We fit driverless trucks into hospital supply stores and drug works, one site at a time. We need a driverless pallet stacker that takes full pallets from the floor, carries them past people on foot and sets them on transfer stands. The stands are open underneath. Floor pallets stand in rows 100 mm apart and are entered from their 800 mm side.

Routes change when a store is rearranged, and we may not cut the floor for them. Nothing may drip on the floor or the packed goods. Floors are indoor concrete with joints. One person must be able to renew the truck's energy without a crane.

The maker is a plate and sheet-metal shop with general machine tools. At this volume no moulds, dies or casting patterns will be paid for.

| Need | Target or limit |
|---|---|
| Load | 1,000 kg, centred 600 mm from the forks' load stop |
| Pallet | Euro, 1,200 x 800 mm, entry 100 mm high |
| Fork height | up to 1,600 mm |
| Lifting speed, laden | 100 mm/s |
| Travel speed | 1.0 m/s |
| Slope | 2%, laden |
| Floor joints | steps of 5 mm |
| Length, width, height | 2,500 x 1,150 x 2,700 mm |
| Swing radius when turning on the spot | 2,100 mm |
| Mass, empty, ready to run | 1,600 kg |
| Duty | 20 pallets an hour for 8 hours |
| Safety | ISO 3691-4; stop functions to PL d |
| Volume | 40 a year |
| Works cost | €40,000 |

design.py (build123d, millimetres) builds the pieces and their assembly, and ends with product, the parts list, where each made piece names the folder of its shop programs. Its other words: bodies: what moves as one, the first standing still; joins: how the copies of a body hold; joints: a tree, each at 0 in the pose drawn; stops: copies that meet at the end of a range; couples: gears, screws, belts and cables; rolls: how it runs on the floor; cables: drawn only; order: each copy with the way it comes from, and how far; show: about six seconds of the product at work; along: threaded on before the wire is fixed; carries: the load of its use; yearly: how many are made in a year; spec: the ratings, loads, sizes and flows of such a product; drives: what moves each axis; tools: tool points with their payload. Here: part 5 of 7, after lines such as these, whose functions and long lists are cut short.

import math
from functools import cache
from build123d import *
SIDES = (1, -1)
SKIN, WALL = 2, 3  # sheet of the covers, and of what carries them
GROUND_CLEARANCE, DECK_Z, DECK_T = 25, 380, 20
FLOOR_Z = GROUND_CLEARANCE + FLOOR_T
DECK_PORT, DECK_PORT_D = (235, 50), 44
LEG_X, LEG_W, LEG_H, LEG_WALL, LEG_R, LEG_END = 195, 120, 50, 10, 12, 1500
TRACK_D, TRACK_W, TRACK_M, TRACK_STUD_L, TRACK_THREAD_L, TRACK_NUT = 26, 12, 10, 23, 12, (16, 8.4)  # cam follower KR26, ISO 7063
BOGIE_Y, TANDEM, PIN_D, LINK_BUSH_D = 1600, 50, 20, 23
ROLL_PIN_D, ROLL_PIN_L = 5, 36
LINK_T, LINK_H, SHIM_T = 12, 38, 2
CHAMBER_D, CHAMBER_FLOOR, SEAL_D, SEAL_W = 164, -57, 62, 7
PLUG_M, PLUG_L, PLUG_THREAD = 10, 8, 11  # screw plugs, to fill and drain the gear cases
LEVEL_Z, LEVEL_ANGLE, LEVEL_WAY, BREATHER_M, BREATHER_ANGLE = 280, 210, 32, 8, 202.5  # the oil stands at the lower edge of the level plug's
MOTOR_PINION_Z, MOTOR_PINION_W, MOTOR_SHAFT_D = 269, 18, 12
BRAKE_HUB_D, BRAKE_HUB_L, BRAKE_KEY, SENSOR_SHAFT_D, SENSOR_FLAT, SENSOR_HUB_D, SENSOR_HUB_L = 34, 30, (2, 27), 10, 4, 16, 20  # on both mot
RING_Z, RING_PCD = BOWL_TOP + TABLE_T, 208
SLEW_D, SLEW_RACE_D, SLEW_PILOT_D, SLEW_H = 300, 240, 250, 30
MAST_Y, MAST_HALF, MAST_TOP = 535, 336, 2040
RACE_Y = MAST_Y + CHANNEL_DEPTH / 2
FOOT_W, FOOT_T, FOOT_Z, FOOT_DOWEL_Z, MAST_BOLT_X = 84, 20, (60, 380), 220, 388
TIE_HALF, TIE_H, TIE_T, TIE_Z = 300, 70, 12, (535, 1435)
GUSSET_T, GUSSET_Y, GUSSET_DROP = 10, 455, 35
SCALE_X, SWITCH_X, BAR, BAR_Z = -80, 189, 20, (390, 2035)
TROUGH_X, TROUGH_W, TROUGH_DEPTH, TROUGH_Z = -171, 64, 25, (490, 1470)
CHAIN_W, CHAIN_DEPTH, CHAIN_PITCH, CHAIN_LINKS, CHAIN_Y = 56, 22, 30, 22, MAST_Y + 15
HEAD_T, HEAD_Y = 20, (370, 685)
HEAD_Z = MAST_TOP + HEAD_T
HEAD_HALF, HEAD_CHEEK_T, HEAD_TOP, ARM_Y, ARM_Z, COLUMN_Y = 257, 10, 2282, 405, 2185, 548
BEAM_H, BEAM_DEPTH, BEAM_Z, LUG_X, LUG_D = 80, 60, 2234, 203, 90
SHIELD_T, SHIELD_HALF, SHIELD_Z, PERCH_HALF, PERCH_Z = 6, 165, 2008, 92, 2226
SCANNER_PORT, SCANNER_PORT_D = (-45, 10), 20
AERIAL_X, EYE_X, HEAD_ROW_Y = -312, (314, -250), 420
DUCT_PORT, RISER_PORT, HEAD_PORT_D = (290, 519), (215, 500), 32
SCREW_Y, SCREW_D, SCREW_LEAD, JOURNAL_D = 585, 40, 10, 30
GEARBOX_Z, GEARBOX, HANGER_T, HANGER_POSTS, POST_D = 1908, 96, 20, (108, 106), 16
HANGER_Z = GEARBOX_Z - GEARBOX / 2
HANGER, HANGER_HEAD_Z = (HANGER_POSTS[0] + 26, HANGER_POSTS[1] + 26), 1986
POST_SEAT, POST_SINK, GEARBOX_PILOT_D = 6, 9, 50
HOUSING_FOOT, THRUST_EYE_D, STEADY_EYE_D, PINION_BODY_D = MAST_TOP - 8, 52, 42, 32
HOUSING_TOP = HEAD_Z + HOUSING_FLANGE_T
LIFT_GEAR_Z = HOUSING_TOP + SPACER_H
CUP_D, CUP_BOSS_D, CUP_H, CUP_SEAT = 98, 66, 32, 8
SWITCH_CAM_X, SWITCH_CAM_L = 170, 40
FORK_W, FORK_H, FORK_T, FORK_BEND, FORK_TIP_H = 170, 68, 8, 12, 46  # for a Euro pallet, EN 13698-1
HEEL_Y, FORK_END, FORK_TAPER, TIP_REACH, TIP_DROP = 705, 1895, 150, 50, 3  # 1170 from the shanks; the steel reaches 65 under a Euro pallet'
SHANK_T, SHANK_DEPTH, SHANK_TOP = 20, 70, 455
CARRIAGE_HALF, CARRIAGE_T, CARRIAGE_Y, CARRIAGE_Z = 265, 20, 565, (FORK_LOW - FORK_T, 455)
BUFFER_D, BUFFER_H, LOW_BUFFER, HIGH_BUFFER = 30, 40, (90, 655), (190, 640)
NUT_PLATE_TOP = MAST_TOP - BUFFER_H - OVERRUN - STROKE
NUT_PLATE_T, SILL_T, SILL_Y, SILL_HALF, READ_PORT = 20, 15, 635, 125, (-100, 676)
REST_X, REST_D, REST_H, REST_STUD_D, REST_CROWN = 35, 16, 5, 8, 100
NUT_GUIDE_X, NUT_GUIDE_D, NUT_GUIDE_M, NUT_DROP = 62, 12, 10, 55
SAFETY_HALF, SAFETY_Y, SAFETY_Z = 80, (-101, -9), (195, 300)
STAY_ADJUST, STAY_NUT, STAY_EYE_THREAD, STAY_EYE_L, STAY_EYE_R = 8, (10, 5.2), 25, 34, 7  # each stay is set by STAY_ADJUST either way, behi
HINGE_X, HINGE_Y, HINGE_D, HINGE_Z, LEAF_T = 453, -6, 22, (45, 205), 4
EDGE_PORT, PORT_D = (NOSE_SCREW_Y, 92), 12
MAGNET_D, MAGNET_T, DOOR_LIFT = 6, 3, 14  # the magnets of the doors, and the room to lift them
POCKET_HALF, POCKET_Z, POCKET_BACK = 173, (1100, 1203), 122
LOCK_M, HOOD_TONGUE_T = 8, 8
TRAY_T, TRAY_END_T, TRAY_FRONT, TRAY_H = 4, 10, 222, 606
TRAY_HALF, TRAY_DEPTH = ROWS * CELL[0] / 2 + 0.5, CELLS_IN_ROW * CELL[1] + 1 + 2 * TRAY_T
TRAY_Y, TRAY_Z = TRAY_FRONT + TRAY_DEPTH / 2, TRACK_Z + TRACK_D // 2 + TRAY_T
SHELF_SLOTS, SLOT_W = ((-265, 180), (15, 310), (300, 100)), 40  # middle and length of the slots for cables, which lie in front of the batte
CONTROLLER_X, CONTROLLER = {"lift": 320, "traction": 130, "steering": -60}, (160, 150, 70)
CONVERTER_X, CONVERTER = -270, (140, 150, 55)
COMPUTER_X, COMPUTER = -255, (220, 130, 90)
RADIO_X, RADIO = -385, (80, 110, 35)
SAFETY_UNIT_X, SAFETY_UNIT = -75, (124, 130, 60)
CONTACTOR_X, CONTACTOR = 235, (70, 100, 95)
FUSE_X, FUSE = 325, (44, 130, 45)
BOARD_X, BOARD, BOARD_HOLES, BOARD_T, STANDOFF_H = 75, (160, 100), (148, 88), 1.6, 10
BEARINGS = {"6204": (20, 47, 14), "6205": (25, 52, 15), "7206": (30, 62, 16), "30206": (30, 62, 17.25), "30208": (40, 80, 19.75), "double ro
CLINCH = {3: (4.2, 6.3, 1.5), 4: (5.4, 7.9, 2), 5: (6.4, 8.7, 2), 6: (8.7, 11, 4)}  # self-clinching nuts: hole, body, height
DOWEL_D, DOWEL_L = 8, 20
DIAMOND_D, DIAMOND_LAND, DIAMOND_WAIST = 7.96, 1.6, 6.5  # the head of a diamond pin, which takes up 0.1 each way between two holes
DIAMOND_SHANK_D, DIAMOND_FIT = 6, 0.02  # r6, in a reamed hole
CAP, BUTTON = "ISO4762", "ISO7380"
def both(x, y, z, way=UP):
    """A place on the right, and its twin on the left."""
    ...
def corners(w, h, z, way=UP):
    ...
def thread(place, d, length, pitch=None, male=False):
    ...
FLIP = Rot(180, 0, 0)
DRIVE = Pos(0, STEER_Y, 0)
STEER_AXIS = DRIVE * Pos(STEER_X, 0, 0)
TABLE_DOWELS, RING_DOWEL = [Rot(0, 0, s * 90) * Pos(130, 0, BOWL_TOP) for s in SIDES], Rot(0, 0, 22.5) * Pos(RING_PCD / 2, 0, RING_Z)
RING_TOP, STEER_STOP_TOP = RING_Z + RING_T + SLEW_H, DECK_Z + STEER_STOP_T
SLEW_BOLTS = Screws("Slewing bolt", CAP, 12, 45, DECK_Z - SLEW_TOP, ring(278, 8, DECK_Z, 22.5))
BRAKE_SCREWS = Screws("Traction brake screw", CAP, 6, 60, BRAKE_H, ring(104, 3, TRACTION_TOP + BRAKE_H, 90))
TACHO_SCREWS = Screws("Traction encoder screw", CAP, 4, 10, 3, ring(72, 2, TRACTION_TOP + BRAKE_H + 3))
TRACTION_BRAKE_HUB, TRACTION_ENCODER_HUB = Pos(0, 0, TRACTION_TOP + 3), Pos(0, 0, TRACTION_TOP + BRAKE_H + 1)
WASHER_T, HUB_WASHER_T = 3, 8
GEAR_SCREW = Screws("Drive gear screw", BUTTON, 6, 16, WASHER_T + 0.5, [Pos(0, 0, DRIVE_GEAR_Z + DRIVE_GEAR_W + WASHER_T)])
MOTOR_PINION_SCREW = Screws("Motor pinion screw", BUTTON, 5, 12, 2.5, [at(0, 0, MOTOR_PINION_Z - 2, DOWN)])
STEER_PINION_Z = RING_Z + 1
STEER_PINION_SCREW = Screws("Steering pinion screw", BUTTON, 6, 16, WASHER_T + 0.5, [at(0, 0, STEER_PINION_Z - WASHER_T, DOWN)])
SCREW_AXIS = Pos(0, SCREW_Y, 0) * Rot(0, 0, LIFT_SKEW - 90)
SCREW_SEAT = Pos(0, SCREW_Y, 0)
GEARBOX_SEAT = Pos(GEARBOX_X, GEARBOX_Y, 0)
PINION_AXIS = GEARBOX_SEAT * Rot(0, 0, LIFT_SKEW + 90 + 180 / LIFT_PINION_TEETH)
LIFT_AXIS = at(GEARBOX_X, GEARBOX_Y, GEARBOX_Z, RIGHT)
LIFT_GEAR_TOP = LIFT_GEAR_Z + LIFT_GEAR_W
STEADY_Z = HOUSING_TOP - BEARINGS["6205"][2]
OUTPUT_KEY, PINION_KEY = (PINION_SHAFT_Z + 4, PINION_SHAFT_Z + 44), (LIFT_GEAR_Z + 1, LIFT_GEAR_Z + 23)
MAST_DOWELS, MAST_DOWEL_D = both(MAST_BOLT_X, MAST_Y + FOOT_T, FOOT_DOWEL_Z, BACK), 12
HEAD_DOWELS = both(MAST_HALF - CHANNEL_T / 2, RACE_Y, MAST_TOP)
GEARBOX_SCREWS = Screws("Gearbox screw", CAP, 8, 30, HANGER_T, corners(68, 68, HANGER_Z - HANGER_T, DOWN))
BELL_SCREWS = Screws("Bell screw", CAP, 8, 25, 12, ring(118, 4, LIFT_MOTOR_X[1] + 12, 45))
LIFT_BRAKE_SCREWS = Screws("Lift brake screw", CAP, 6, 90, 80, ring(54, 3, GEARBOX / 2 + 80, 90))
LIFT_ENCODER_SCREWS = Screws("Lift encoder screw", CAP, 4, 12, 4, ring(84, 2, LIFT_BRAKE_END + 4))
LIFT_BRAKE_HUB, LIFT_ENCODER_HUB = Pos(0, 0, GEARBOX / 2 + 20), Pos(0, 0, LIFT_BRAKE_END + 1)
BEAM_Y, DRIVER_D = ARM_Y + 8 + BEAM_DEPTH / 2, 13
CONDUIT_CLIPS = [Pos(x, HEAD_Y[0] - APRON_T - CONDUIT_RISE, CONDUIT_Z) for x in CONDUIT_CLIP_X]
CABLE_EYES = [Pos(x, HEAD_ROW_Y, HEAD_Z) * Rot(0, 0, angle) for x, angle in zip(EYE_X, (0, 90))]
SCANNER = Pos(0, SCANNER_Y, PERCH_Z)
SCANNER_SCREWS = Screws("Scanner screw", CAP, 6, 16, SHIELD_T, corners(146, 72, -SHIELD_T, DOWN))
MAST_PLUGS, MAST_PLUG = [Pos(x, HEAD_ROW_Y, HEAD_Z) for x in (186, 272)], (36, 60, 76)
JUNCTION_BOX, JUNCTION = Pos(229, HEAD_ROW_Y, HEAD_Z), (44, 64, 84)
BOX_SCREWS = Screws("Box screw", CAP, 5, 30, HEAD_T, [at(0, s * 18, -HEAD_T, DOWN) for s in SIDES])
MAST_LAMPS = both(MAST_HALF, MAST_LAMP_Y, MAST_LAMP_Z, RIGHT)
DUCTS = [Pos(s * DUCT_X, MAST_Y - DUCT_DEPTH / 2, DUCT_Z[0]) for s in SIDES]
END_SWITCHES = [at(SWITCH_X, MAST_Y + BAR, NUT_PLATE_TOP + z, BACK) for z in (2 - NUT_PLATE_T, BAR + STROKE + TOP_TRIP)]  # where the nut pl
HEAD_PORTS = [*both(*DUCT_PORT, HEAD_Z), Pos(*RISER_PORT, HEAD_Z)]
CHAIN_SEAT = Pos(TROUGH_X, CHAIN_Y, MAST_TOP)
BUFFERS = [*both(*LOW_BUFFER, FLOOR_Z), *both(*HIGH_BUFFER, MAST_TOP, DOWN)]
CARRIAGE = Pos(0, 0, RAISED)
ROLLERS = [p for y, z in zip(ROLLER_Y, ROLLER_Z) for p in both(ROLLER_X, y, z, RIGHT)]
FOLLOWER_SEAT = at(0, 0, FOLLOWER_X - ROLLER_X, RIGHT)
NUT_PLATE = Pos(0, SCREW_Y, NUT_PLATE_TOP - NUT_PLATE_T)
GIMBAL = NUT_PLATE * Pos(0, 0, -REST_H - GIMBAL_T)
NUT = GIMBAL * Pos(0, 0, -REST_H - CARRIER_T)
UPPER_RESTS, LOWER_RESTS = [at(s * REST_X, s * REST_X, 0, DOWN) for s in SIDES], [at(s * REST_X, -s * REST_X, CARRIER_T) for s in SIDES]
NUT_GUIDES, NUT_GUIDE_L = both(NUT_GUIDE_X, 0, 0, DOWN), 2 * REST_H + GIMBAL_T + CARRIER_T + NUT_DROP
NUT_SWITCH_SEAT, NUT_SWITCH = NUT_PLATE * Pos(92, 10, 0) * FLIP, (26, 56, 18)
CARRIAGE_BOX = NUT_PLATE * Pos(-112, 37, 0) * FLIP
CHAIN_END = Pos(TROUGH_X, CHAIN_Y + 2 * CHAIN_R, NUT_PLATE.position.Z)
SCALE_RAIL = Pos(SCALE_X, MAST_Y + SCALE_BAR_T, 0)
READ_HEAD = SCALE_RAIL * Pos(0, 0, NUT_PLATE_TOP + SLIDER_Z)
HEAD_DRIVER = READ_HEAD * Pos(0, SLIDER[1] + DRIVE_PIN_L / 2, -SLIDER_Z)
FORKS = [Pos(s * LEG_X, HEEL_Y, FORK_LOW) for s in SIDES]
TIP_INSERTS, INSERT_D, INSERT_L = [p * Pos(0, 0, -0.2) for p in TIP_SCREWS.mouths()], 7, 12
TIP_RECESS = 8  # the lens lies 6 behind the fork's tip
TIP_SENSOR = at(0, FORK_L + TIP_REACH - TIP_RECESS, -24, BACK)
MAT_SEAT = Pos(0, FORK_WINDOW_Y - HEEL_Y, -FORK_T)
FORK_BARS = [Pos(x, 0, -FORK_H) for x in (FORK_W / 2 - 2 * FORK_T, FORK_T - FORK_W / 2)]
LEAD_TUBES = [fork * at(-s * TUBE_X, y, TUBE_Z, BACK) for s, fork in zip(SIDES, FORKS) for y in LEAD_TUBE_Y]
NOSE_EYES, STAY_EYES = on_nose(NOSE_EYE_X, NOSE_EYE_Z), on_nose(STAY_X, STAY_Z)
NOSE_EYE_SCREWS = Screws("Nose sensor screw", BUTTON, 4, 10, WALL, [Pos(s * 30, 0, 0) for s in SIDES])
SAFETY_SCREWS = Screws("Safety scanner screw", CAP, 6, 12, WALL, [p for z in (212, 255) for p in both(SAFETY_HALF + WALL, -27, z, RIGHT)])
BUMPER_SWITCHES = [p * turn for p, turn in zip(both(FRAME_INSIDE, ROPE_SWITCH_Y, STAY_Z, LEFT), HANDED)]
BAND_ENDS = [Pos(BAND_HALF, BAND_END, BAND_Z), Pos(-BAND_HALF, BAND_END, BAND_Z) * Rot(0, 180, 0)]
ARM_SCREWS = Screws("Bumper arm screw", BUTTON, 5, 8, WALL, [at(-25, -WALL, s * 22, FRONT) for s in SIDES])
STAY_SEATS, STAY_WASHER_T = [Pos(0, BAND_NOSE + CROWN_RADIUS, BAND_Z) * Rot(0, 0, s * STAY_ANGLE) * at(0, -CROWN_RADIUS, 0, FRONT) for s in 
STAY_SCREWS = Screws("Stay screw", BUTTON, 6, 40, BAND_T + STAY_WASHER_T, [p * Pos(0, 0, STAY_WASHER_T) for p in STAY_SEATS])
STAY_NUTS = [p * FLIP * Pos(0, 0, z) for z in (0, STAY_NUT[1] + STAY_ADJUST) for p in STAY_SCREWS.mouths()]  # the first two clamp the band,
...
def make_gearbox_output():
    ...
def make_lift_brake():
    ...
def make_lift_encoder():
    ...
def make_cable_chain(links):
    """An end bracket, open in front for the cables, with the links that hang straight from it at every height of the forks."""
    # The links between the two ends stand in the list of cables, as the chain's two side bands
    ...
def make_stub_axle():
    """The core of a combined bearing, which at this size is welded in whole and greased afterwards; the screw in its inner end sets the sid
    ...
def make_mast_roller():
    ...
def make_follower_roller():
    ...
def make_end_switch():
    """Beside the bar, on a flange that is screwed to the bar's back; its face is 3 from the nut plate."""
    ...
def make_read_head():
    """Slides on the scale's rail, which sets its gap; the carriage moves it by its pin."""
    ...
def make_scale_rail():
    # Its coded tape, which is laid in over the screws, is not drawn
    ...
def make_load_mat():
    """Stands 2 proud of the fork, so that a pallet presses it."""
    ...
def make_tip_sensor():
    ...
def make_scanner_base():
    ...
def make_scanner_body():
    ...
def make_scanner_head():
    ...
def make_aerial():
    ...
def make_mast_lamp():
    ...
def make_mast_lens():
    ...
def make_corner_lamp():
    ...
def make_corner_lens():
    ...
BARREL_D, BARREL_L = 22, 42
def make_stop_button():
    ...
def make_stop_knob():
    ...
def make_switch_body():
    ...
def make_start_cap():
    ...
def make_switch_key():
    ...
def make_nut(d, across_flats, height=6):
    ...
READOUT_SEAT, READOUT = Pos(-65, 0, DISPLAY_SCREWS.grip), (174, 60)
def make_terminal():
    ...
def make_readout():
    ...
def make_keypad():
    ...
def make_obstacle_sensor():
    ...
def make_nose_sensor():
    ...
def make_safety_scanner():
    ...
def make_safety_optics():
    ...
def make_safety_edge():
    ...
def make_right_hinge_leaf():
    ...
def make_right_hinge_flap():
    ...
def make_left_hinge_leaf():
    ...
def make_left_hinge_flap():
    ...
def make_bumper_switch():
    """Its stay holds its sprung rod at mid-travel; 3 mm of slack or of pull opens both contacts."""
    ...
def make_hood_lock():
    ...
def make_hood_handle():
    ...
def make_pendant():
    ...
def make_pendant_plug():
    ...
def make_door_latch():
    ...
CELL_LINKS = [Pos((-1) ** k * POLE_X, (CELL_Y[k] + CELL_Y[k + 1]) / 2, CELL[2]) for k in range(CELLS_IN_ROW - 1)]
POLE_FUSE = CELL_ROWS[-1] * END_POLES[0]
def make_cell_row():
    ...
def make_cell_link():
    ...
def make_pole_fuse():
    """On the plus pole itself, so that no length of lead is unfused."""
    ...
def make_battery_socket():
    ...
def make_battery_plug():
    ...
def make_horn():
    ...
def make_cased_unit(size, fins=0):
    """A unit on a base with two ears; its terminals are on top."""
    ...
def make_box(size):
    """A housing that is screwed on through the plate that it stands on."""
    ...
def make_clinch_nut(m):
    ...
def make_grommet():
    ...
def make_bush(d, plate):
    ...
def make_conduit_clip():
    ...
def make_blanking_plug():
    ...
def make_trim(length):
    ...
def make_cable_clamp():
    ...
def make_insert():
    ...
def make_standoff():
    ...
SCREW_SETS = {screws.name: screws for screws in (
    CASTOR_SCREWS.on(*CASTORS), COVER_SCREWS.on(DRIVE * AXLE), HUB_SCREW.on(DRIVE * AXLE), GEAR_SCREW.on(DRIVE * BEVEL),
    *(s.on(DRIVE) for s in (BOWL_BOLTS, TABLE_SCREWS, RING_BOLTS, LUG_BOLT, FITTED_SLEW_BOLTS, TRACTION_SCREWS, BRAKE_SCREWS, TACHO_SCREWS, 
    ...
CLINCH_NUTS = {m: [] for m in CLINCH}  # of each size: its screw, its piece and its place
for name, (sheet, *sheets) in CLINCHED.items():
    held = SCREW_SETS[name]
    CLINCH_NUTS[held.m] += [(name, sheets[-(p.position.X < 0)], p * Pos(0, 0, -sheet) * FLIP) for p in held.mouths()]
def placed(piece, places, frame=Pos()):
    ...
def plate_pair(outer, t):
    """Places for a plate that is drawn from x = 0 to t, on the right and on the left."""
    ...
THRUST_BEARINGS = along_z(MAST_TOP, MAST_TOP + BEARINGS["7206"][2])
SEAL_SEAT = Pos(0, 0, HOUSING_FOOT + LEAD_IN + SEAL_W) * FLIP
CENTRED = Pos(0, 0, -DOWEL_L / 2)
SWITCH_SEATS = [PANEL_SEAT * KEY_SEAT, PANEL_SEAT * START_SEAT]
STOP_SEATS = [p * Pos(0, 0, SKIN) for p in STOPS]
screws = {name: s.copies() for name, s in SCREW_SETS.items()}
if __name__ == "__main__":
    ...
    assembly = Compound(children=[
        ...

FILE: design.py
        DRIVE * TABLE_DOWELS[1] * make_diamond_pin(),  # Diamond pin-1
        DRIVE * Pos(0, 0, RING_Z) * make_ring_gear(),  # Ring gear-1
        DRIVE * Pos(0, RING_PCD / 2, RING_TOP) * make_steering_lug(),  # Steering lug-1
        DRIVE * make_steering_stop(),  # Steering stop-1
        DRIVE * make_slewing_inner(),  # Slewing inner-1
        DRIVE * make_slewing_outer(),  # Slewing outer-1
        DRIVE * make_traction_stator(),  # Traction stator-1
        DRIVE * make_traction_rotor(),  # Traction rotor-1
        DRIVE * Pos(0, 0, MOTOR_PINION_Z) * make_motor_pinion(),  # Motor pinion-1
        DRIVE * Pos(0, 0, MOTOR_PINION_Z - 2) * make_washer(5.5, 18, 2),  # Motor washer-1
        DRIVE * make_traction_brake(),  # Traction brake-1
        DRIVE * make_traction_encoder(),  # Traction encoder-1
        DRIVE * TRACTION_BRAKE_HUB * make_brake_hub(),  # Traction brake hub-1
        DRIVE * TRACTION_ENCODER_HUB * make_encoder_hub(),  # Traction encoder hub-1
        *placed(make_key(SPINDLE_D, *BRAKE_KEY), [DRIVE * TRACTION_BRAKE_HUB, LIFT_AXIS * LIFT_BRAKE_HUB]),  # Brake key
        STEER_AXIS * make_steering_motor(),  # Steering motor-1
        STEER_AXIS * make_steering_rotor(),  # Steering rotor-1
        STEER_AXIS * make_steering_output(),  # Steering output-1
        STEER_AXIS * Pos(0, 0, STEER_PINION_Z) * make_steering_pinion(),  # Steering pinion-1
        STEER_AXIS * Pos(0, 0, STEER_PINION_Z - WASHER_T) * make_washer(6.6, 28, WASHER_T),  # Gear washer-2
        DRIVE * make_pinion_guard(),  # Pinion guard-1
        *placed(make_bush(DECK_PORT_D, DECK_T), both(*DECK_PORT, DECK_Z)),  # Deck bush
        UPRIGHT * make_right_upright(),  # Right upright-1
        Pos(-MAST_HALF, RACE_Y, 0) * make_left_upright(),  # Left upright-1
        *placed(make_mast_foot(), MAST_FEET),  # Mast foot
        *placed(make_dowel(MAST_DOWEL_D, 2 * FOOT_T), [p * Pos(0, 0, -2 * FOOT_T) for p in MAST_DOWELS]),  # Mast dowel
        *placed(make_mast_tie(), [Pos(0, MAST_Y, z) for z in TIE_Z]),  # Mast tie
        *placed(make_head_gusset(), plate_pair(MAST_HALF + GUSSET_T, GUSSET_T)),  # Head gusset
        *placed(make_dowel(DOWEL_D, DOWEL_L), [p * CENTRED for p in HEAD_DOWELS]),  # Head dowel
        Pos(SCALE_X, MAST_Y, 0) * make_scale_bar(),  # Scale bar-1
        SCALE_RAIL * make_scale_rail(),  # Scale rail-1
        Pos(SWITCH_X, MAST_Y, 0) * make_switch_bar(),  # Switch bar-1
        *placed(make_end_switch(), END_SWITCHES),  # End switch
        Pos(TROUGH_X, MAST_Y, 0) * make_chain_trough(),  # Chain trough-1
        CHAIN_SEAT * make_cable_chain(CHAIN_LINKS),  # Cable chain-1
        CARRIAGE * CHAIN_END * make_cable_chain(1),  # Chain end-1
        *placed(make_cable_duct(), DUCTS),  # Cable duct
        *placed(make_buffer(), BUFFERS),  # Buffer
        Pos() * make_head_plate(),  # Head plate-1
        *placed(make_bush(HEAD_PORT_D, HEAD_T), HEAD_PORTS),  # Head bush
        SCANNER * Pos(*SCANNER_PORT, 0) * make_bush(SCANNER_PORT_D, SHIELD_T),  # Scanner bush-1
        Pos(0, HEAD_Y[0], 0) * make_head_apron(),  # Head apron-1
        *placed(make_head_cheek(), plate_pair(HEAD_HALF, HEAD_CHEEK_T)),  # Head cheek
        Pos(0, BEAM_Y, BEAM_Z) * make_head_beam(),  # Head beam-1
        *placed(make_lifting_lug(), both(LUG_X, ARM_Y + 8 + BEAM_DEPTH, BEAM_Z + 30)),  # Lifting lug
        Pos() * make_scanner_shield(),  # Scanner shield-1
        SCANNER * make_scanner_base(),  # Scanner base-1
        SCANNER * make_scanner_body(),  # Scanner body-1
        SCANNER * make_scanner_head(),  # Scanner head-1
        Pos(AERIAL_X, HEAD_ROW_Y, HEAD_Z) * make_aerial(),  # Aerial-1
        *placed(make_eye(10, 17), CABLE_EYES),  # Cable eye
        *placed(make_conduit_clip(), CONDUIT_CLIPS),  # Conduit clip
        *placed(make_box(MAST_PLUG), MAST_PLUGS),  # Mast connector
        *placed(make_box(JUNCTION), [JUNCTION_BOX, CARRIAGE * CARRIAGE_BOX]),  # Junction box
        *placed(make_mast_lamp(), MAST_LAMPS),  # Mast lamp
        *placed(make_mast_lens(), MAST_LAMPS),  # Mast lens
        SCREW_AXIS * make_lift_case(),  # Lift case-1
        SCREW_AXIS * make_lift_lid(),  # Lift lid-1
        SCREW_AXIS * make_ball_screw(),  # Ball screw-1
        SCREW_AXIS * make_key(JOURNAL_D, *PINION_KEY),  # Lift key-1
        SCREW_SEAT * Pos(0, 0, HOUSING_TOP) * make_thrust_housing(),  # Thrust housing-1
        SCREW_SEAT * Pos(0, 0, HOUSING_TOP) * make_thrust_cap(),  # Thrust cap-1
        SCREW_SEAT * SEAL_SEAT * make_seal(SCREW_D, THRUST_EYE_D),  # Thrust seal-1
        *placed(make_inner_ring("7206"), THRUST_BEARINGS, SCREW_SEAT),  # Thrust bearing inner
        *placed(make_outer_ring("7206"), THRUST_BEARINGS, SCREW_SEAT),  # Thrust bearing outer
        SCREW_SEAT * Pos(0, 0, HOUSING_TOP) * make_screw_spacer(),  # Screw spacer-1
        SCREW_AXIS * Pos(0, 0, LIFT_GEAR_Z) * make_lift_gear(),  # Lift gear-1
        SCREW_SEAT * Pos(0, 0, LIFT_GEAR_TOP) * make_locknut(),  # Locknut-1
        SCREW_SEAT * Pos(0, 0, FLOOR_Z) * make_drip_cup(),  # Drip cup-1
        SCREW_SEAT * Pos(0, 0, FLOOR_Z + CUP_SEAT) * make_washer(43, 51.5, FOOT_BEARING_Z - FLOOR_Z - CUP_SEAT),  # Wave washer-1
        SCREW_SEAT * Pos(0, 0, FOOT_BEARING_Z) * make_inner_ring("6205"),  # Foot bearing inner-1
        SCREW_SEAT * Pos(0, 0, FOOT_BEARING_Z) * make_outer_ring("6205"),  # Foot bearing outer-1
        GEARBOX_SEAT * Pos(0, 0, HOUSING_TOP) * make_steady_housing(),  # Steady housing-1
        GEARBOX_SEAT * SEAL_SEAT * make_seal(PINION_BODY_D, STEADY_EYE_D),  # Steady seal-1
        GEARBOX_SEAT * Pos(0, 0, STEADY_Z) * make_inner_ring("6205"),  # Steady bearing inner-1
        GEARBOX_SEAT * Pos(0, 0, STEADY_Z) * make_outer_ring("6205"),  # Steady bearing outer-1
        PINION_AXIS * make_pinion_shaft(),  # Pinion shaft-1
        PINION_AXIS * make_key(20, *OUTPUT_KEY),  # Output key-1
        PINION_AXIS * make_key(25, *PINION_KEY),  # Pinion key-1
        GEARBOX_SEAT * Pos(0, 0, HOUSING_TOP) * make_pinion_spacer(),  # Pinion spacer-1
        PINION_AXIS * Pos(0, 0, LIFT_GEAR_Z) * make_lift_pinion(),  # Lift pinion-1
        GEARBOX_SEAT * Pos(0, 0, LIFT_GEAR_TOP) * make_washer(9, 33, WASHER_T),  # Pinion washer-1
        GEARBOX_SEAT * Pos(0, 0, HANGER_HEAD_Z) * make_hanger_head(),  # Hanger head-1
        *placed(make_hanger_post(), corners(*HANGER_POSTS, HANGER_Z - POST_SEAT), GEARBOX_SEAT),  # Hanger post
        GEARBOX_SEAT * Pos(0, 0, HANGER_Z) * make_hanger_plate(),  # Hanger plate-1
        LIFT_AXIS * make_lift_motor(),  # Lift motor-1
        LIFT_AXIS * make_lift_rotor(),  # Lift rotor-1
        LIFT_AXIS * make_lift_gearbox(),  # Lift gearbox-1
        PINION_AXIS * make_gearbox_output(),  # Gearbox output-1
        LIFT_AXIS * make_lift_brake(),  # Lift brake-1
        LIFT_AXIS * make_lift_encoder(),  # Lift encoder-1
        LIFT_AXIS * LIFT_BRAKE_HUB * make_brake_hub(),  # Lift brake hub-1
        LIFT_AXIS * LIFT_ENCODER_HUB * make_encoder_hub(),  # Lift encoder hub-1
        CARRIAGE * Pos(0, HEEL_Y, 0) * make_carriage_back(),  # Carriage back-1
        *placed(make_carriage_side(), plate_pair(CARRIAGE_HALF, CARRIAGE_T), CARRIAGE),  # Carriage side
        CARRIAGE * NUT_PLATE * make_nut_plate(),  # Nut plate-1
        CARRIAGE * Pos(SWITCH_CAM_X, CARRIAGE_Y, NUT_PLATE_TOP) * make_switch_cam(),  # Switch cam-1
        CARRIAGE * Pos(0, SILL_Y, FLOOR_Z + BUFFER_H) * make_carriage_sill(),  # Carriage sill-1
        *placed(make_stub_axle(), ROLLERS, CARRIAGE),  # Stub axle
        *placed(make_mast_roller(), ROLLERS, CARRIAGE),  # Mast roller
        *placed(make_follower_roller(), [r * FOLLOWER_SEAT for r in ROLLERS], CARRIAGE),  # Follower roller
        *placed(make_rest_pad(), [*(NUT_PLATE * p for p in UPPER_RESTS), *(NUT * p for p in LOWER_RESTS)], CARRIAGE),  # Rest pad
        CARRIAGE * GIMBAL * make_gimbal_plate(),  # Gimbal plate-1
        CARRIAGE * NUT * make_nut_carrier(),  # Nut carrier-1
        *placed(make_guide_screw(), NUT_GUIDES, CARRIAGE * NUT_PLATE),  # Guide screw
        CARRIAGE * NUT_SWITCH_SEAT * make_box(NUT_SWITCH),  # Nut switch-1
        CARRIAGE * NUT * make_ball_nut(),  # Ball nut-1
        CARRIAGE * READ_HEAD * make_read_head(),  # Read head-1
        CARRIAGE * HEAD_DRIVER * make_head_driver(),  # Head driver-1
        *placed(make_fork(), FORKS, CARRIAGE),  # Fork
        *placed(make_fork_bar(), [f * p for f in FORKS for p in FORK_BARS], CARRIAGE),  # Fork bar
        *placed(make_lead_tube(), LEAD_TUBES, CARRIAGE),  # Lead tube
        *placed(make_fork_shank(), [Pos(s * LEG_X, HEEL_Y, 0) * p for s in SIDES for p in plate_pair(FORK_W / 2 + SHANK_T, SHANK_T)], CARRIAGE),  # Fork shank
        *placed(make_mat_tray(), [f * MAT_SEAT for f in FORKS], CARRIAGE),  # Mat tray
        *placed(make_load_mat(), [f * MAT_SEAT * Pos(0, 0, WALL) for f in FORKS], CARRIAGE),  # Load mat
        *placed(make_fork_tip(), FORKS, CARRIAGE),  # Fork tip
        *placed(make_tip_sensor(), [f * TIP_SENSOR for f in FORKS], CARRIAGE),  # Tip sensor
        *placed(make_nut(12, 17), [f * TIP_SENSOR * Pos(0, 0, 20 + TIP_RECESS - TIP_REACH) for f in FORKS], CARRIAGE),  # Sensor nut
        *placed(make_insert(), [f * p for f in FORKS for p in TIP_INSERTS], CARRIAGE),  # Tip insert
        Pos() * make_nose(),  # Nose-1
        Pos() * make_nose_sill(),  # Nose sill-1
        Pos() * make_nose_roof(),  # Nose roof-1
        *placed(make_nose_rib(), plate_pair(SAFETY_HALF + WALL, WALL)),  # Nose rib
        Pos() * make_safety_scanner(),  # Safety scanner-1
        Pos() * make_safety_optics(),  # Safety optics-1
        *placed(make_nose_sensor(), NOSE_EYES),  # Nose sensor
        Pos() * make_right_skirt(),  # Right skirt-1
        Pos() * make_left_skirt(),  # Left skirt-1
        *placed(make_edge_rail(), EDGES),  # Edge rail
        *placed(make_safety_edge(), EDGES),  # Safety edge
        Pos() * make_right_hinge_leaf(),  # Right hinge leaf-1
        Pos() * make_right_hinge_flap(),  # Right hinge flap-1
        Pos() * make_left_hinge_leaf(),  # Left hinge leaf-1
        Pos() * make_left_hinge_flap(),  # Left hinge flap-1
        *placed(make_bumper_switch(), BUMPER_SWITCHES),  # Bumper switch
        *placed(make_bumper_arm(), BAND_ENDS),  # Bumper arm
        Pos() * make_bumper_band(),  # Bumper band-1
        *placed(make_clamp_plate(), BAND_ENDS),  # Clamp plate
        *placed(make_nut(STAY_SCREWS.m, STAY_NUT[0], -STAY_NUT[1]), STAY_NUTS),  # Stay nut
        *placed(make_stay_eye(), STAY_ENDS),  # Stay eye nut
        *placed(make_bush(PORT_D, WALL), STAY_EYES),  # Fairlead

        *placed(make_washer(6.4, 18, STAY_WASHER_T), STAY_SEATS),  # Stay washer
        *placed(make_grommet(), GROMMETS),  # Grommet
        *placed(make_clinch_nut(3), [p for *_, p in CLINCH_NUTS[3]]),  # M3 clinch nut
        *placed(make_clinch_nut(4), [p for *_, p in CLINCH_NUTS[4]]),  # M4 clinch nut
        *placed(make_clinch_nut(5), [p for *_, p in CLINCH_NUTS[5]]),  # M5 clinch nut
        *placed(make_clinch_nut(6), [p for *_, p in CLINCH_NUTS[6]]),  # M6 clinch nut
        Pos() * make_rear_wall(),  # Rear wall-1
        *placed(make_mast_guard(), MAST_GUARDS),  # Mast guard
        Pos() * make_right_post(),  # Right post-1
        Pos() * make_left_post(),  # Left post-1
        Pos() * make_partition(),  # Partition-1
        LEAD_GUIDE * make_lead_guide(),  # Lead guide-1
        Pos() * make_shelf(),  # Shelf-1
        SLOTS[0] * make_trim(SHELF_SLOTS[0][1]),  # Left trim-1
        SLOTS[1] * make_trim(SHELF_SLOTS[1][1]),  # Middle trim-1
        SLOTS[2] * make_trim(SHELF_SLOTS[2][1]),  # Right trim-1
        CABLE_CLAMP * make_cable_clamp(),  # Cable clamp-1
        *placed(make_cover_bracket(), BRACKETS),  # Cover bracket
        Pos() * make_front_cover(),  # Front cover-1
        *placed(make_obstacle_sensor(), WINDOWS),  # Obstacle sensor
        *placed(make_sensor_window(), [p * Pos(0, 0, WINDOW_SCREWS.grip - SKIN) for p in WINDOWS]),  # Sensor window
        Pos() * make_console(),  # Console-1
        Pos() * make_pendant_pocket(),  # Pendant pocket-1
        Pos(0, 86, POCKET_Z[0]) * make_pendant(),  # Pendant-1
        PENDANT_SEAT * make_pendant_plug(),  # Pendant plug-1
        PANEL_SEAT * make_control_panel(),  # Control panel-1
        PANEL_SEAT * DISPLAY_SEAT * make_terminal(),  # Terminal-1
        PANEL_SEAT * DISPLAY_SEAT * READOUT_SEAT * make_readout(),  # Readout-1
        *placed(make_keypad(), KEYPADS, PANEL_SEAT * DISPLAY_SEAT),  # Keypad
        SWITCH_SEATS[0] * make_switch_body(),  # Key switch-1
        SWITCH_SEATS[0] * make_switch_key(),  # Switch key-1
        SWITCH_SEATS[1] * make_switch_body(),  # Start button-1
        SWITCH_SEATS[1] * make_start_cap(),  # Start cap-1
        *placed(make_stop_plate(), STOPS),  # Stop plate
        *placed(make_stop_button(), STOP_SEATS),  # Stop button
        *placed(make_stop_knob(), STOP_SEATS),  # Stop knob
        *placed(make_nut(BARREL_D, 28), [p * Pos(0, 0, -SKIN) for p in (*SWITCH_SEATS, *STOP_SEATS, PENDANT_SEAT)]),  # Panel nut
        *placed(make_corner_lamp(), LAMPS),  # Corner lamp
        *placed(make_corner_lens(), LAMPS),  # Corner lens
        Pos() * make_hood_wall(),  # Hood wall-1
        Pos() * make_hood_roof(),  # Hood roof-1
        LOCK_SEAT * make_hood_tongue(),  # Hood tongue-1
        LOCK_SEAT * make_hood_lock(),  # Hood lock-1
        *placed(make_hood_guide(), HOOD_GUIDES),  # Hood guide
        BLANK_SEAT * make_blanking_plug(),  # Blanking plug-1
        HANDLE_SEAT * make_hood_handle(),  # Hood handle-1
        NAME_SEAT * make_name_plate(),  # Name plate-1
        *placed(make_door(), DOORS),  # Door
        *placed(make_door_latch(), [d * LATCH_SEAT for d in DOORS]),  # Door latch
        *placed(make_magnet(), [d * LATCH_SEAT * p * FLIP for d in DOORS for p in MAGNETS]),  # Door magnet
        *placed(make_door_rail(), DOOR_RAILS),  # Door rail
        Pos(0, TRAY_Y, TRAY_Z) * make_tray_floor(),  # Tray floor-1
        *placed(make_door_peg(), PEGS),  # Door peg
        *placed(make_tray_side(), [Pos(0, TRAY_FRONT + y, TRAY_Z) for y in (0, TRAY_DEPTH - TRAY_T)]),  # Tray side
        *placed(make_tray_end(), plate_pair(TRAY_HALF + TRAY_END_T, TRAY_END_T), Pos(0, TRAY_Y, TRAY_Z)),  # Tray end
        *placed(make_cell_row(), CELL_ROWS),  # Cell row
        *placed(make_cell_link(), [row * link for row in CELL_ROWS for link in CELL_LINKS]),  # Cell link
        POLE_FUSE * make_pole_fuse(),  # Pole fuse-1
        PLUG_SEAT * make_battery_socket(),  # Battery socket-1
        PLUG_SEAT * make_battery_plug(),  # Battery plug-1
        HORN_SEAT * make_horn(),  # Horn-1
        *placed(make_cased_unit(CONTROLLER, 10), CONTROLLERS),  # Motor controller
        CONVERTER_SEAT * make_cased_unit(CONVERTER, 8),  # Converter-1
        COMPUTER_SEAT * make_cased_unit(COMPUTER),  # Vehicle computer-1
        SAFETY_SEAT * make_cased_unit(SAFETY_UNIT),  # Safety controller-1
        RADIO_SEAT * make_cased_unit(RADIO),  # Radio modem-1
        CONTACTOR_SEAT * make_cased_unit(CONTACTOR),  # Main contactor-1
        FUSE_SEAT * make_cased_unit(FUSE),  # Main fuse-1
        *placed(make_standoff(), STANDOFFS),  # Standoff
        BOARD_SEAT * make_stop_board(),  # Stop board-1
        *screws["Castor screw"],  # Castor screw
        *screws["Case screw"],  # Case screw
        *screws["Bowl bolt"],  # Bowl bolt
        *screws["Turntable screw"],  # Turntable screw
        *screws["Ring bolt"],  # Ring bolt
        *screws["Lug bolt"],  # Lug bolt
        *screws["Slewing bolt"],  # Slewing bolt
        *screws["Traction screw"],  # Traction screw
        *screws["Traction brake screw"],  # Traction brake screw
        *screws["Traction encoder screw"],  # Traction encoder screw
        *screws["Steering screw"],  # Steering screw
        *screws["Hub screw"],  # Hub screw
        *screws["Drive gear screw"],  # Drive gear screw
        *screws["Motor pinion screw"],  # Motor pinion screw
        *screws["Steering pinion screw"],  # Steering pinion screw
        *screws["Pinion guard screw"],  # Pinion guard screw
        *screws["Mast bolt"],  # Mast bolt
        *screws["Gusset bolt"],  # Gusset bolt
        *screws["Head bolt"],  # Head bolt
        *screws["Thrust screw"],  # Thrust screw
        *screws["Steady screw"],  # Steady screw
        *screws["Cup screw"],  # Cup screw
        *screws["Post top screw"],  # Post top screw
        *screws["Post foot screw"],  # Post foot screw
        *screws["Gearbox screw"],  # Gearbox screw
        *screws["Lift pinion screw"],  # Lift pinion screw
        *screws["Bell screw"],  # Bell screw
        *screws["Lift brake screw"],  # Lift brake screw
        *screws["Lift encoder screw"],  # Lift encoder screw
        *screws["Lift case screw"],  # Lift case screw
        *screws["Lid screw"],  # Lid screw
        *screws["Shield screw"],  # Shield screw
        *screws["Scanner screw"],  # Scanner screw
        *screws["Box screw"],  # Box screw
        *screws["Mast lamp screw"],  # Mast lamp screw
        *screws["Duct screw"],  # Duct screw
        *screws["End switch screw"],  # End switch screw
        *screws["Chain screw"],  # Chain screw
        *screws["Nut screw"],  # Nut screw
        *screws["Read head screw"],  # Read head screw
        *screws["Tip screw"],  # Tip screw
        *screws["Nose sensor screw"],  # Nose sensor screw
        *screws["Safety scanner screw"],  # Safety scanner screw
        *screws["Nose screw"],  # Nose screw
        *screws["Skirt screw"],  # Skirt screw
        *screws["Edge rail screw"],  # Edge rail screw
        *screws["Hinge screw"],  # Hinge screw
        *screws["Bumper switch screw"],  # Bumper switch screw
        *screws["Clamp screw"],  # Clamp screw
        *screws["Bumper arm screw"],  # Bumper arm screw
        *screws["Stay screw"],  # Stay screw
        *screws["Window screw"],  # Window screw
        *screws["Lamp screw"],  # Lamp screw
        *screws["Stop plate screw"],  # Stop plate screw
        *screws["Panel screw"],  # Panel screw
        *screws["Display screw"],  # Display screw
        *screws["Handle screw"],  # Handle screw
        *screws["Pocket screw"],  # Pocket screw
        *screws["Cover side screw"],  # Cover side screw
        *screws["Cover front screw"],  # Cover front screw
        *screws["Bracket screw"],  # Bracket screw
        *screws["Post deck screw"],  # Post deck screw
        *screws["Post shelf screw"],  # Post shelf screw
        *screws["Wall screw"],  # Wall screw
        *screws["Shelf screw"],  # Shelf screw
        *screws["Console screw"],  # Console screw
        *screws["Hood screw"],  # Hood screw
        *screws["Mast guard screw"],  # Mast guard screw
        *screws["Latch screw"],  # Latch screw
        *screws["Door rail screw"],  # Door rail screw
        *screws["Tray screw"],  # Tray screw
        *screws["Socket screw"],  # Socket screw
        *screws["Horn screw"],  # Horn screw
        *screws["Unit screw"],  # Unit screw
        *screws["Cable clamp screw"],  # Cable clamp screw
        *screws["Board screw"],  # Board screw
        *screws["Rail screw"],  # Rail screw
        *screws["Scale screw"],  # Scale screw
        *screws["Partition screw"],  # Partition screw
        *screws["Lead guide screw"],  # Lead guide screw
        *screws["Conduit clip screw"],  # Conduit clip screw
        *screws["Hood guide screw"],  # Hood guide screw
    ])

# ---------------------------------------------------------------- product


def some(name, *numbers):
    return [f"{name}-{k}" for k in numbers]


def every(name, count):
    return some(name, *range(1, count + 1))


def one(*names):
    return [f"{name}-1" for name in names]


def all_screws(*names):
    return [copy for name in names for copy in every(name, len(SCREW_SETS[name].places))]


def made(material, finish, *names):
    return {name: {"folder": name.lower().replace(" ", "_"), "material": material, "finish": finish} for name in names}


def bought(what, grams, finish, threads=(), material=None):
    return {"bought": what, "grams": grams, "finish": finish, **({"threads": list(threads)} if threads else {}), **({"material": material} if material else {})}


def stud(d, length, pitch=None, start=0):
    return [thread(Pos(0, 0, start), d, length, pitch, male=True)]


def bearing(name, size, *grams):
    return {f"{name} bearing {part}": bought(size, grams[k], "steel") if grams else {"bought": size} for k, part in enumerate(("inner", "outer"))}


def mirrored_threads(threads):
    """The same threads on the mirrored piece."""
    return [{**t, **{end: (-t[end].X, t[end].Y, t[end].Z) for end in ("from", "to")}} for t in threads]


WHITE, BLACK, DARK, GREY = "#dce4df paint", "#17181a paint", "#3d3e3b paint", "#8f9c97 paint"
BLUE, AMBER, YELLOW, PLASTIC = "#4f97d1 paint", "#d9571a plastic", "#e6c619 plastic", "black plastic"
S355, S235, DC01, C45, ALLOY = "structural steel S355", "mild steel S235", "steel DC01", "steel C45", "alloy steel 42CrMo4"

CASTOR = "sprung swivel castor, polyurethane wheel 100 x 37, 400 kg"
BEVEL_SET = "spiral bevel reducer set 6:1, 8 and 48 teeth, hardened and lapped"
SLEWING = "sealed four-point slewing bearing 180 x 300 x 34"
TRACTION_MOTOR = "AC traction motor 48 V 1.5 kW 2300 rpm 6.2 Nm with oil-tight flange and keyed second shaft end"
STEERING_MOTOR = "steering motor 48 V 300 W with 60:1 planetary gearbox and multi-turn absolute safety encoder, PL d, with two outputs"
LIFT_MOTOR = "lift motor 48 V 2 kW 3000 rpm 6.4 Nm with 2:1 bevel gearbox and keyed second shaft end"
TRACTION_BRAKE = "spring-applied brake 24 V 25 W 12 Nm, hub 20 H7 with keyway"
LIFT_BRAKE = "spring-applied brake 24 V 25 W 16 Nm with neck, hub 20 H7 with keyway"
TRACTION_ENCODER = "sine-cosine safety encoder 24 V, PL d, 1024 lines, two outputs, hollow shaft 10 with flat"
LIFT_ENCODER = "incremental encoder 24 V, 1024 lines, hollow shaft 10 with flat, in a terminal housing"
BALL_SCREW = "ball screw 40 x 10 with flanged nut DIN 69051, wipers and safety nut"
COMBINED = "combined bearing 107.7 with weld-in stub and adjustable side roller, sealed, C0 95 kN"
TRACK = "sealed cam follower KR26, shank 10 h7, thread M10 x 1"
CHAIN = "plastic cable chain 56 x 22, pitch 30, radius 63, 66 links"
SCALE = "guided absolute magnetic linear encoder 24 V: rail with coded tape, and sliding read head"
NAVIGATION = "laser navigation scanner 24 V 15 W with the motor of its head"
SAFETY_SCANNER = "safety laser scanner 24 V 17 W"
TERMINAL = "operator terminal 24 V 5 W with LED display and keypads"
CELLS = "row of six lead-acid traction cells 2 V 240 Ah with covered links"
CONNECTOR = "battery connector DIN 43589 160 A with handle"
SPRING_HINGE = "spring hinge 160 mm, 3 Nm a radian, wound to 3.5 Nm"
DARK_SCREWS = "Window screw", "Display screw", "Shield screw", "Pocket screw", "Lamp screw", "Mast lamp screw"
FLAP_THREADS = ARM_SCREWS.on(BAND_ENDS[0]).threads(LEAF_T + 1)

pieces = {
    **made(S355, BLACK, "Deck", "Frame side", "Bulkhead", "Cross plate", "Floor plate", "Mast seat", "Leg", "Leg cheek", "Battery guide", "Battery stop", "Castor post", "Castor foot",
           "Right upright", "Left upright", "Mast foot", "Mast tie", "Head gusset", "Scale bar", "Switch bar", "Head plate", "Head apron", "Head cheek", "Head beam", "Lifting lug"),
    **made(S235, BLACK, "Chain trough", "Scanner shield", "Lift lid", "Tray floor", "Tray side", "Tray end", "Door peg"),
    **made(S235, DARK, "Lead tube"),
    **made(S235, WHITE, "Hood tongue"),
    **made(DC01, BLACK, "Pinion guard", "Mast guard"),
    **made(DC01, "zinc steel", "Head driver", "Hood guide"),
    **made(S355, DARK, "Carriage back", "Carriage side", "Nut plate", "Switch cam", "Carriage sill", "Fork", "Fork bar", "Fork shank", "Mat tray"),
    **made(S355, "zinc steel", "Battery rail", "Bogie link", "Thrust cap", "Steering stop", "Nut carrier"),
    **made("wear steel 450 HB", "blackened steel", "Gimbal plate"),
    **made(C45, "blackened steel", "Wheel hub", "Turntable", "Load spacer", "Bearing spacer", "Steering lug", "Pinion spacer", "Screw spacer", "Thrust housing", "Steady housing", "Drip cup"),
    **made(ALLOY, "blackened steel", "Bogie pin", "Load axle"),
    **made(C45, "zinc steel", "Hanger post"),
    **made("ductile iron", "#4a5560 paint", "Gear case", "Case cover", "Gear bowl"),
    **made(ALLOY, "steel", "Drive axle", "Pinion shaft", "Ring gear"),
    **made("case-hardening steel 16MnCr5", "steel", "Motor pinion", "Drive gear", "Steering pinion", "Lift pinion", "Lift gear"),
    **made(DC01, WHITE, "Nose", "Nose sill", "Nose roof", "Nose rib", "Right skirt", "Left skirt", "Bumper arm", "Clamp plate", "Front cover", "Cover bracket",
           "Console", "Pendant pocket", "Stop plate", "Hood wall", "Hood roof", "Door", "Rear wall", "Right post", "Left post", "Partition", "Shelf"),
    **made("aluminium 5052-H32", GREY, "Control panel"),
    **made("aluminium 6061-T6", "aluminium", "Hanger head", "Hanger plate"),
    **made("aluminium 6061-T6", BLACK, "Lift case"),
    **made("aluminium 6063-T6", "aluminium", "Edge rail", "Door rail"),
    **made("aluminium 6063-T6", "#7d8587 paint", "Cable duct"),
    **made("PC", "#d9dde3 plastic", "Bumper band"),
    **made("acrylic", "#6e0d0b plastic", "Name plate"),
    **made("acrylic", "#0c0d0e plastic", "Sensor window"),
    **made("PA12", "white plastic", "Fork tip"),
    **made("PA12", PLASTIC, "Lead guide"),
    **made("FR4", "green", "Stop board"),
    **{name: {"bought": f"{s.kind} M{s.m}x{s.length}", "finish": "zinc steel" if s.kind == BUTTON and name not in DARK_SCREWS else "blackened steel"} for name, s in SCREW_SETS.items()},
    # These ball bearings are sealed, and of clearance C3 where both rings are tight
    **bearing("Load", "BEARING 6204"), **bearing("Foot", "BEARING 6205"), **bearing("Steady", "BEARING 6205"),
    **bearing("Bevel", "open double-row tapered roller bearing 25 x 52 x 37, with its preload set by the maker", 120, 220),
    **bearing("Cover", "tapered roller bearing 30206, 30 x 62 x 17.25", 75, 155),
    **bearing("Wheel", "tapered roller bearing 30208, 40 x 80 x 19.75", 140, 280),
    **bearing("Thrust", "angular-contact ball bearing 7206, 30 x 62 x 16", 60, 140),
    "Case O-ring": {"bought": f"ORING {CASE_RING_D}x{CASE_RING_CORD}", "material": "rubber NBR"},
    **{f"{name} dowel": {"bought": f"ISO2338 {DOWEL_D}x{DOWEL_L}"} for name in ("Case", "Turntable", "Head")},
    "Diamond pin": bought(f"hardened diamond locating pin, shank {DIAMOND_SHANK_D} r6, head {DIAMOND_D}, {DOWEL_L} long", 5, "steel"),
    "Mast dowel": {"bought": f"ISO2338 {MAST_DOWEL_D}x{2 * FOOT_T}"},
    "Standoff": {"bought": f"STANDOFF M3x{STANDOFF_H}"},
    "Door magnet": {"bought": f"MAGNET {MAGNET_D}x{MAGNET_T}"},
    **{f"{name} seal": bought(f"radial shaft seal {shaft} x {seat} x {SEAL_W}", grams, "black rubber", material="rubber NBR")
       for name, shaft, seat, grams in (("Axle", BEARINGS["30208"][0], SEAL_D, 22), ("Thrust", SCREW_D, THRUST_EYE_D, 12), ("Steady", PINION_BODY_D, STEADY_EYE_D, 8))},
    "Screw plug": bought("screw plug M10 with collar and sealing ring", 8, "zinc steel", stud(PLUG_M, PLUG_L)),
    "Level plug": bought("headless screw plug M10 with sealing coat", 4, "zinc steel", stud(PLUG_M, PLUG_L)),
    "Breather": bought("gearbox breather M8 with sintered filter", 5, "brass", stud(BREATHER_M, PLUG_L)),
    "Roll pin": bought(f"slotted spring pin ISO 8752 {ROLL_PIN_D} x {ROLL_PIN_L}", 3.5, "blackened steel", material="spring steel"),
    "Link bush": bought(f"dry plain bush ISO 3547 {PIN_D} x {LINK_BUSH_D} x {LINK_T}, steel-backed PTFE", 9, "bronze"),
    "Guide screw": bought(f"shoulder screw ISO 7379 {NUT_GUIDE_D} x {NUT_GUIDE_L}, M10", 112, "blackened steel", stud(NUT_GUIDE_M, 16)),
    "Rest pad": bought(f"crowned rest button {REST_D} x {REST_H}, hardened to 58 HRC", 11, "blackened steel"),
    "Load shim": bought("support washer DIN 988 20 x 28 x 2", 5, "steel"),
    "Crown shim": bought("shim ring DIN 988 35 x 45 x 1", 5, "steel"),
    "Bevel shim": bought("shim ring DIN 988 42 x 52 x 1", 6, "steel"),
    "Hub washer": bought("hardened shaft end washer 17 x 56 x 8", 140, "blackened steel"),
    "Gear washer": bought("shaft end washer 6.6 x 28 x 3", 14, "zinc steel"),
    "Motor washer": bought("shaft end washer 5.5 x 18 x 2", 4, "zinc steel"),
    "Pinion washer": bought("shaft end washer 9 x 33 x 3", 19, "zinc steel"),
    **{f"M{m} clinch nut": {"bought": f"CLINCH M{m}"} for m in CLINCH},
    "Stay washer": bought("large washer ISO 7093 M6", 3, "zinc steel"),
    "Grommet": bought("rubber cable bush 12 x 15", 2, "black rubber", material="rubber EPDM"),
    **{name: bought(f"rubber cable bush {d} x {plate}", grams, "black rubber", material="rubber EPDM")
       for name, d, plate, grams in (("Deck bush", DECK_PORT_D, DECK_T, 6), ("Head bush", HEAD_PORT_D, HEAD_T, 4), ("Scanner bush", SCANNER_PORT_D, SHIELD_T, 1))},
    **{f"{name} trim": bought(f"rubber edge trim for 3 mm sheet, cut for a slot {length} x {SLOT_W}", 8, "black rubber", material="rubber EPDM") for name, (_, length) in zip(("Left", "Middle", "Right"), SHELF_SLOTS)},
    "Cable clamp": bought("split clamp for four cables, with M5 inserts", 40, PLASTIC, CABLE_CLAMP_SCREWS.threads()),
    "Cable chain": bought(f"{CHAIN}: its fixed end", 420, PLASTIC),
    "Chain end": bought(f"{CHAIN}: its moving end", 60, PLASTIC),
    "Wave washer": bought("wave spring washer 43 x 51.5, free height 3.5, for a 6205", 4, "blackened steel", material="spring steel"),  # drawn flat, as high as it is squeezed
    "Bevel key": bought("parallel key DIN 6885 A 6 x 6 x 32", 9, "steel"),
    "Crown key": bought("parallel key DIN 6885 A 10 x 8 x 40", 24, "steel"),
    "Hub key": bought("parallel key DIN 6885 A 10 x 8 x 36", 21, "steel"),
    "Brake key": bought("parallel key DIN 6885 A 6 x 6 x 25", 7, "steel"),
    "Output key": bought("parallel key DIN 6885 A 6 x 6 x 40", 11, "steel"),
    **{name: bought("parallel key DIN 6885 A 8 x 7 x 22", 9, "steel") for name in ("Lift key", "Pinion key")},
    "Locknut": bought("slotted locknut M30 x 1.5 with locking insert", 80, "blackened steel", [thread(Pos(0, 0, LOCKNUT_H), JOURNAL_D, LOCKNUT_H, 1.5)]),
    "Buffer": bought("rubber buffer 30 x 40 with M8 stud", 45, "black rubber", stud(8, 12), "rubber NR"),
    "Cable eye": bought("eye bolt DIN 580 M10", 110, "blackened steel", stud(10, 17)),
    "Fairlead": bought(f"nylon snap bush {PORT_D} for {WALL} mm sheet", 1, "white plastic", material="PA6"),
    "Stay eye nut": bought(f"rigging eye with female thread M{STAY_SCREWS.m}, {STAY_EYE_THREAD} deep", 18, "zinc steel", [thread(FLIP, STAY_SCREWS.m, STAY_EYE_THREAD)]),
    "Stay nut": {"bought": f"ISO4032 M{STAY_SCREWS.m}"},
    "Load roller": bought("polyurethane load roller 74 x 70 on a steel core", 750, "#b9b39c plastic"),
    "Castor mount": bought(CASTOR, 3000, "zinc steel"),
    "Castor fork": bought(CASTOR, 1300, "zinc steel"),
    "Castor wheel": bought(CASTOR, 800, "#b9b39c plastic"),
    "Drive tyre": bought("polyurethane tread 250 x 80, 93 Shore A, bonded to its hub", 1700, "#a8622a plastic"),
    "Crown wheel": bought(BEVEL_SET, 2700, "steel"),
    "Bevel shaft": bought(BEVEL_SET, 420, "steel", GEAR_SCREW.threads()),
    "Slewing inner": bought(SLEWING, 4600, "steel"),
    "Slewing outer": bought(SLEWING, 5600, "steel", SLEW_BOLTS.threads(SLEW_H)),
    "Traction stator": bought(TRACTION_MOTOR, 13000, "#2b3a4a paint", BRAKE_SCREWS.threads()),
    "Traction rotor": bought(TRACTION_MOTOR, 6000, "steel", MOTOR_PINION_SCREW.threads()),
    "Traction brake": bought(TRACTION_BRAKE, 2850, "zinc steel", TACHO_SCREWS.threads()),
    "Traction brake hub": bought(TRACTION_BRAKE, 150, "steel"),
    "Traction encoder": bought(TRACTION_ENCODER, 220, PLASTIC),
    "Traction encoder hub": bought(TRACTION_ENCODER, 30, "steel"),
    "Steering motor": bought(STEERING_MOTOR, 4650, BLACK),
    "Steering rotor": bought(STEERING_MOTOR, 850, "steel"),
    "Steering output": bought(STEERING_MOTOR, 650, "steel", STEER_PINION_SCREW.threads()),
    "Ball screw": bought(BALL_SCREW, 17800, "steel", stud(JOURNAL_D, LOCKNUT_H + 3, 1.5, LIFT_GEAR_TOP + LOCKNUT_H + 3)),
    "Ball nut": bought(BALL_SCREW, 2100, "steel"),
    "Lift motor": bought(LIFT_MOTOR, 15500, "stainless steel", BELL_SCREWS.threads()),
    "Lift rotor": bought(LIFT_MOTOR, 8500, "steel"),
    "Lift gearbox": bought(LIFT_MOTOR, 7500, "#4f6f86 paint", [*LIFT_BRAKE_SCREWS.threads(), *GEARBOX_SCREWS.on(GEARBOX_SEAT).seen_from(LIFT_AXIS).threads()]),
    "Gearbox output": bought(LIFT_MOTOR, 700, "steel"),
    "Lift brake": bought(LIFT_BRAKE, 3050, BLACK, LIFT_ENCODER_SCREWS.threads()),
    "Lift brake hub": bought(LIFT_BRAKE, 150, "steel"),
    "Lift encoder": bought(LIFT_ENCODER, 420, "#27406e paint"),
    "Lift encoder hub": bought(LIFT_ENCODER, 30, "steel"),
    "Stub axle": bought(COMBINED, 1300, "steel"),
    "Mast roller": bought(COMBINED, 1200, "steel"),
    "Follower roller": bought(COMBINED, 120, "steel"),
    "Track stud": bought(TRACK, 30, "steel", stud(TRACK_M, TRACK_THREAD_L, 1, TRACK_THREAD_L - TRACK_STUD_L)),
    "Track nut": {"bought": f"ISO4032 M{TRACK_M}x1"},
    "Tray washer": {"bought": f"ISO7089 M{TRAY_SCREWS.m}"},
    "Track roller": bought(TRACK, 35, "steel"),
    "End switch": bought("inductive safety switch 24 V, two channels, range 8 mm", 60, YELLOW),
    "Nut switch": bought("inductive safety switch 24 V, two channels, range 8 mm, in a block housing", 70, YELLOW, BOX_SCREWS.threads()),
    "Read head": bought(SCALE, 40, PLASTIC),
    "Scale rail": bought(SCALE, 630, "#222222 paint"),
    "Load mat": bought("load sensing mat 24 V, self-adhesive", 90, "#9aa39e plastic"),
    "Tip sensor": bought("photoelectric sensor M12 24 V", 20, PLASTIC, stud(12, 44, 1)),
    "Sensor nut": bought("sensor nut M12 x 1", 6, "steel", [thread(Pos(), 12, 6, 1)]),
    "Tip insert": {"bought": f"INSERT M6x{INSERT_L}"},
    "Scanner base": bought(NAVIGATION, 900, "#232226 paint", SCANNER_SCREWS.threads()),
    "Scanner body": bought(NAVIGATION, 2200, BLUE),
    "Scanner head": bought(NAVIGATION, 150, PLASTIC),
    "Aerial": bought("radio aerial on a spring foot, M10", 260, "#22242a plastic", stud(10, 15)),
    "Mast connector": bought("industrial connector, 16 poles, in a surface housing", 220, "#2d4a86 paint", BOX_SCREWS.threads()),
    "Junction box": bought("sensor junction box 24 V", 200, "#d8d2c6 plastic", BOX_SCREWS.threads()),
    "Mast lamp": bought("side lamp 24 V 5 W", 70, PLASTIC),
    "Mast lens": bought("side lamp 24 V 5 W", 50, AMBER),
    "Corner lamp": bought("corner lamp 24 V 5 W", 60, "#2a1410 plastic"),
    "Corner lens": bought("corner lamp 24 V 5 W", 50, AMBER),
    "Safety scanner": bought(SAFETY_SCANNER, 2600, YELLOW, SAFETY_SCREWS.threads()),
    "Safety optics": bought(SAFETY_SCANNER, 400, PLASTIC),
    "Nose sensor": bought("infrared distance sensor 24 V", 110, "#1c150f plastic", NOSE_EYE_SCREWS.threads(9)),
    "Obstacle sensor": bought("infrared obstacle sensor 24 V 2 W", 250, PLASTIC),
    "Safety edge": bought("rubber safety edge with contact strip", 800, "#33373a rubber", material="rubber EPDM"),
    "Right hinge leaf": bought(f"{SPRING_HINGE}, right", 330, WHITE),
    "Right hinge flap": bought(f"{SPRING_HINGE}, right", 300, WHITE, FLAP_THREADS),
    "Left hinge leaf": bought(f"{SPRING_HINGE}, left", 330, WHITE),
    "Left hinge flap": bought(f"{SPRING_HINGE}, left", 300, WHITE, mirrored_threads(FLAP_THREADS)),
    "Bumper switch": bought("rope safety switch 24 V, two break contacts, which slack or pull opens; 12 N at mid-travel, 1 N/mm", 140, "#c9cfcc plastic"),
    "Pendant": bought("hand pendant 24 V with enabling switch", 380, PLASTIC),
    "Pendant plug": bought("angled panel connector M22, 12 poles", 70, PLASTIC, stud(BARREL_D, 16, 1.5)),
    "Terminal": bought(TERMINAL, 800, PLASTIC),
    "Readout": bought(TERMINAL, 30, "#3a0507 plastic"),
    "Keypad": bought(TERMINAL, 8, "#5f93bf plastic"),
    "Key switch": bought("key switch 22 mm, off, automatic and manual", 60, PLASTIC, stud(BARREL_D, 16, 1.5)),
    "Switch key": bought("key switch 22 mm, off, automatic and manual", 10, "steel"),
    "Start button": bought("push button 22 mm 24 V", 40, PLASTIC, stud(BARREL_D, 16, 1.5)),
    "Start cap": bought("push button 22 mm 24 V", 3, "#147a3a plastic"),
    "Stop button": bought("emergency stop button 22 mm, two break contacts, twist to release", 60, YELLOW, stud(BARREL_D, 16, 1.5)),
    "Stop knob": bought("emergency stop button 22 mm, two break contacts, twist to release", 15, "#b3151b plastic"),
    "Panel nut": bought("panel nut M22 x 1.5", 3, PLASTIC, [thread(Pos(), BARREL_D, 6, 1.5)]),
    "Blanking plug": bought("rubber blanking plug for a 22.3 hole", 5, "#c6c9d6 rubber", material="rubber EPDM"),
    "Conduit clip": bought("P-clip DIN 3016 for a 14 conduit", 7, "zinc steel"),
    "Hood lock": bought("key-operated screw lock M8", 30, "chrome", stud(LOCK_M, SKIN + HOOD_TONGUE_T)),
    "Hood handle": bought("bow handle 116 mm", 60, PLASTIC, HANDLE_SCREWS.threads()),
    "Door latch": bought("flush pull for a captive screw", 35, PLASTIC),
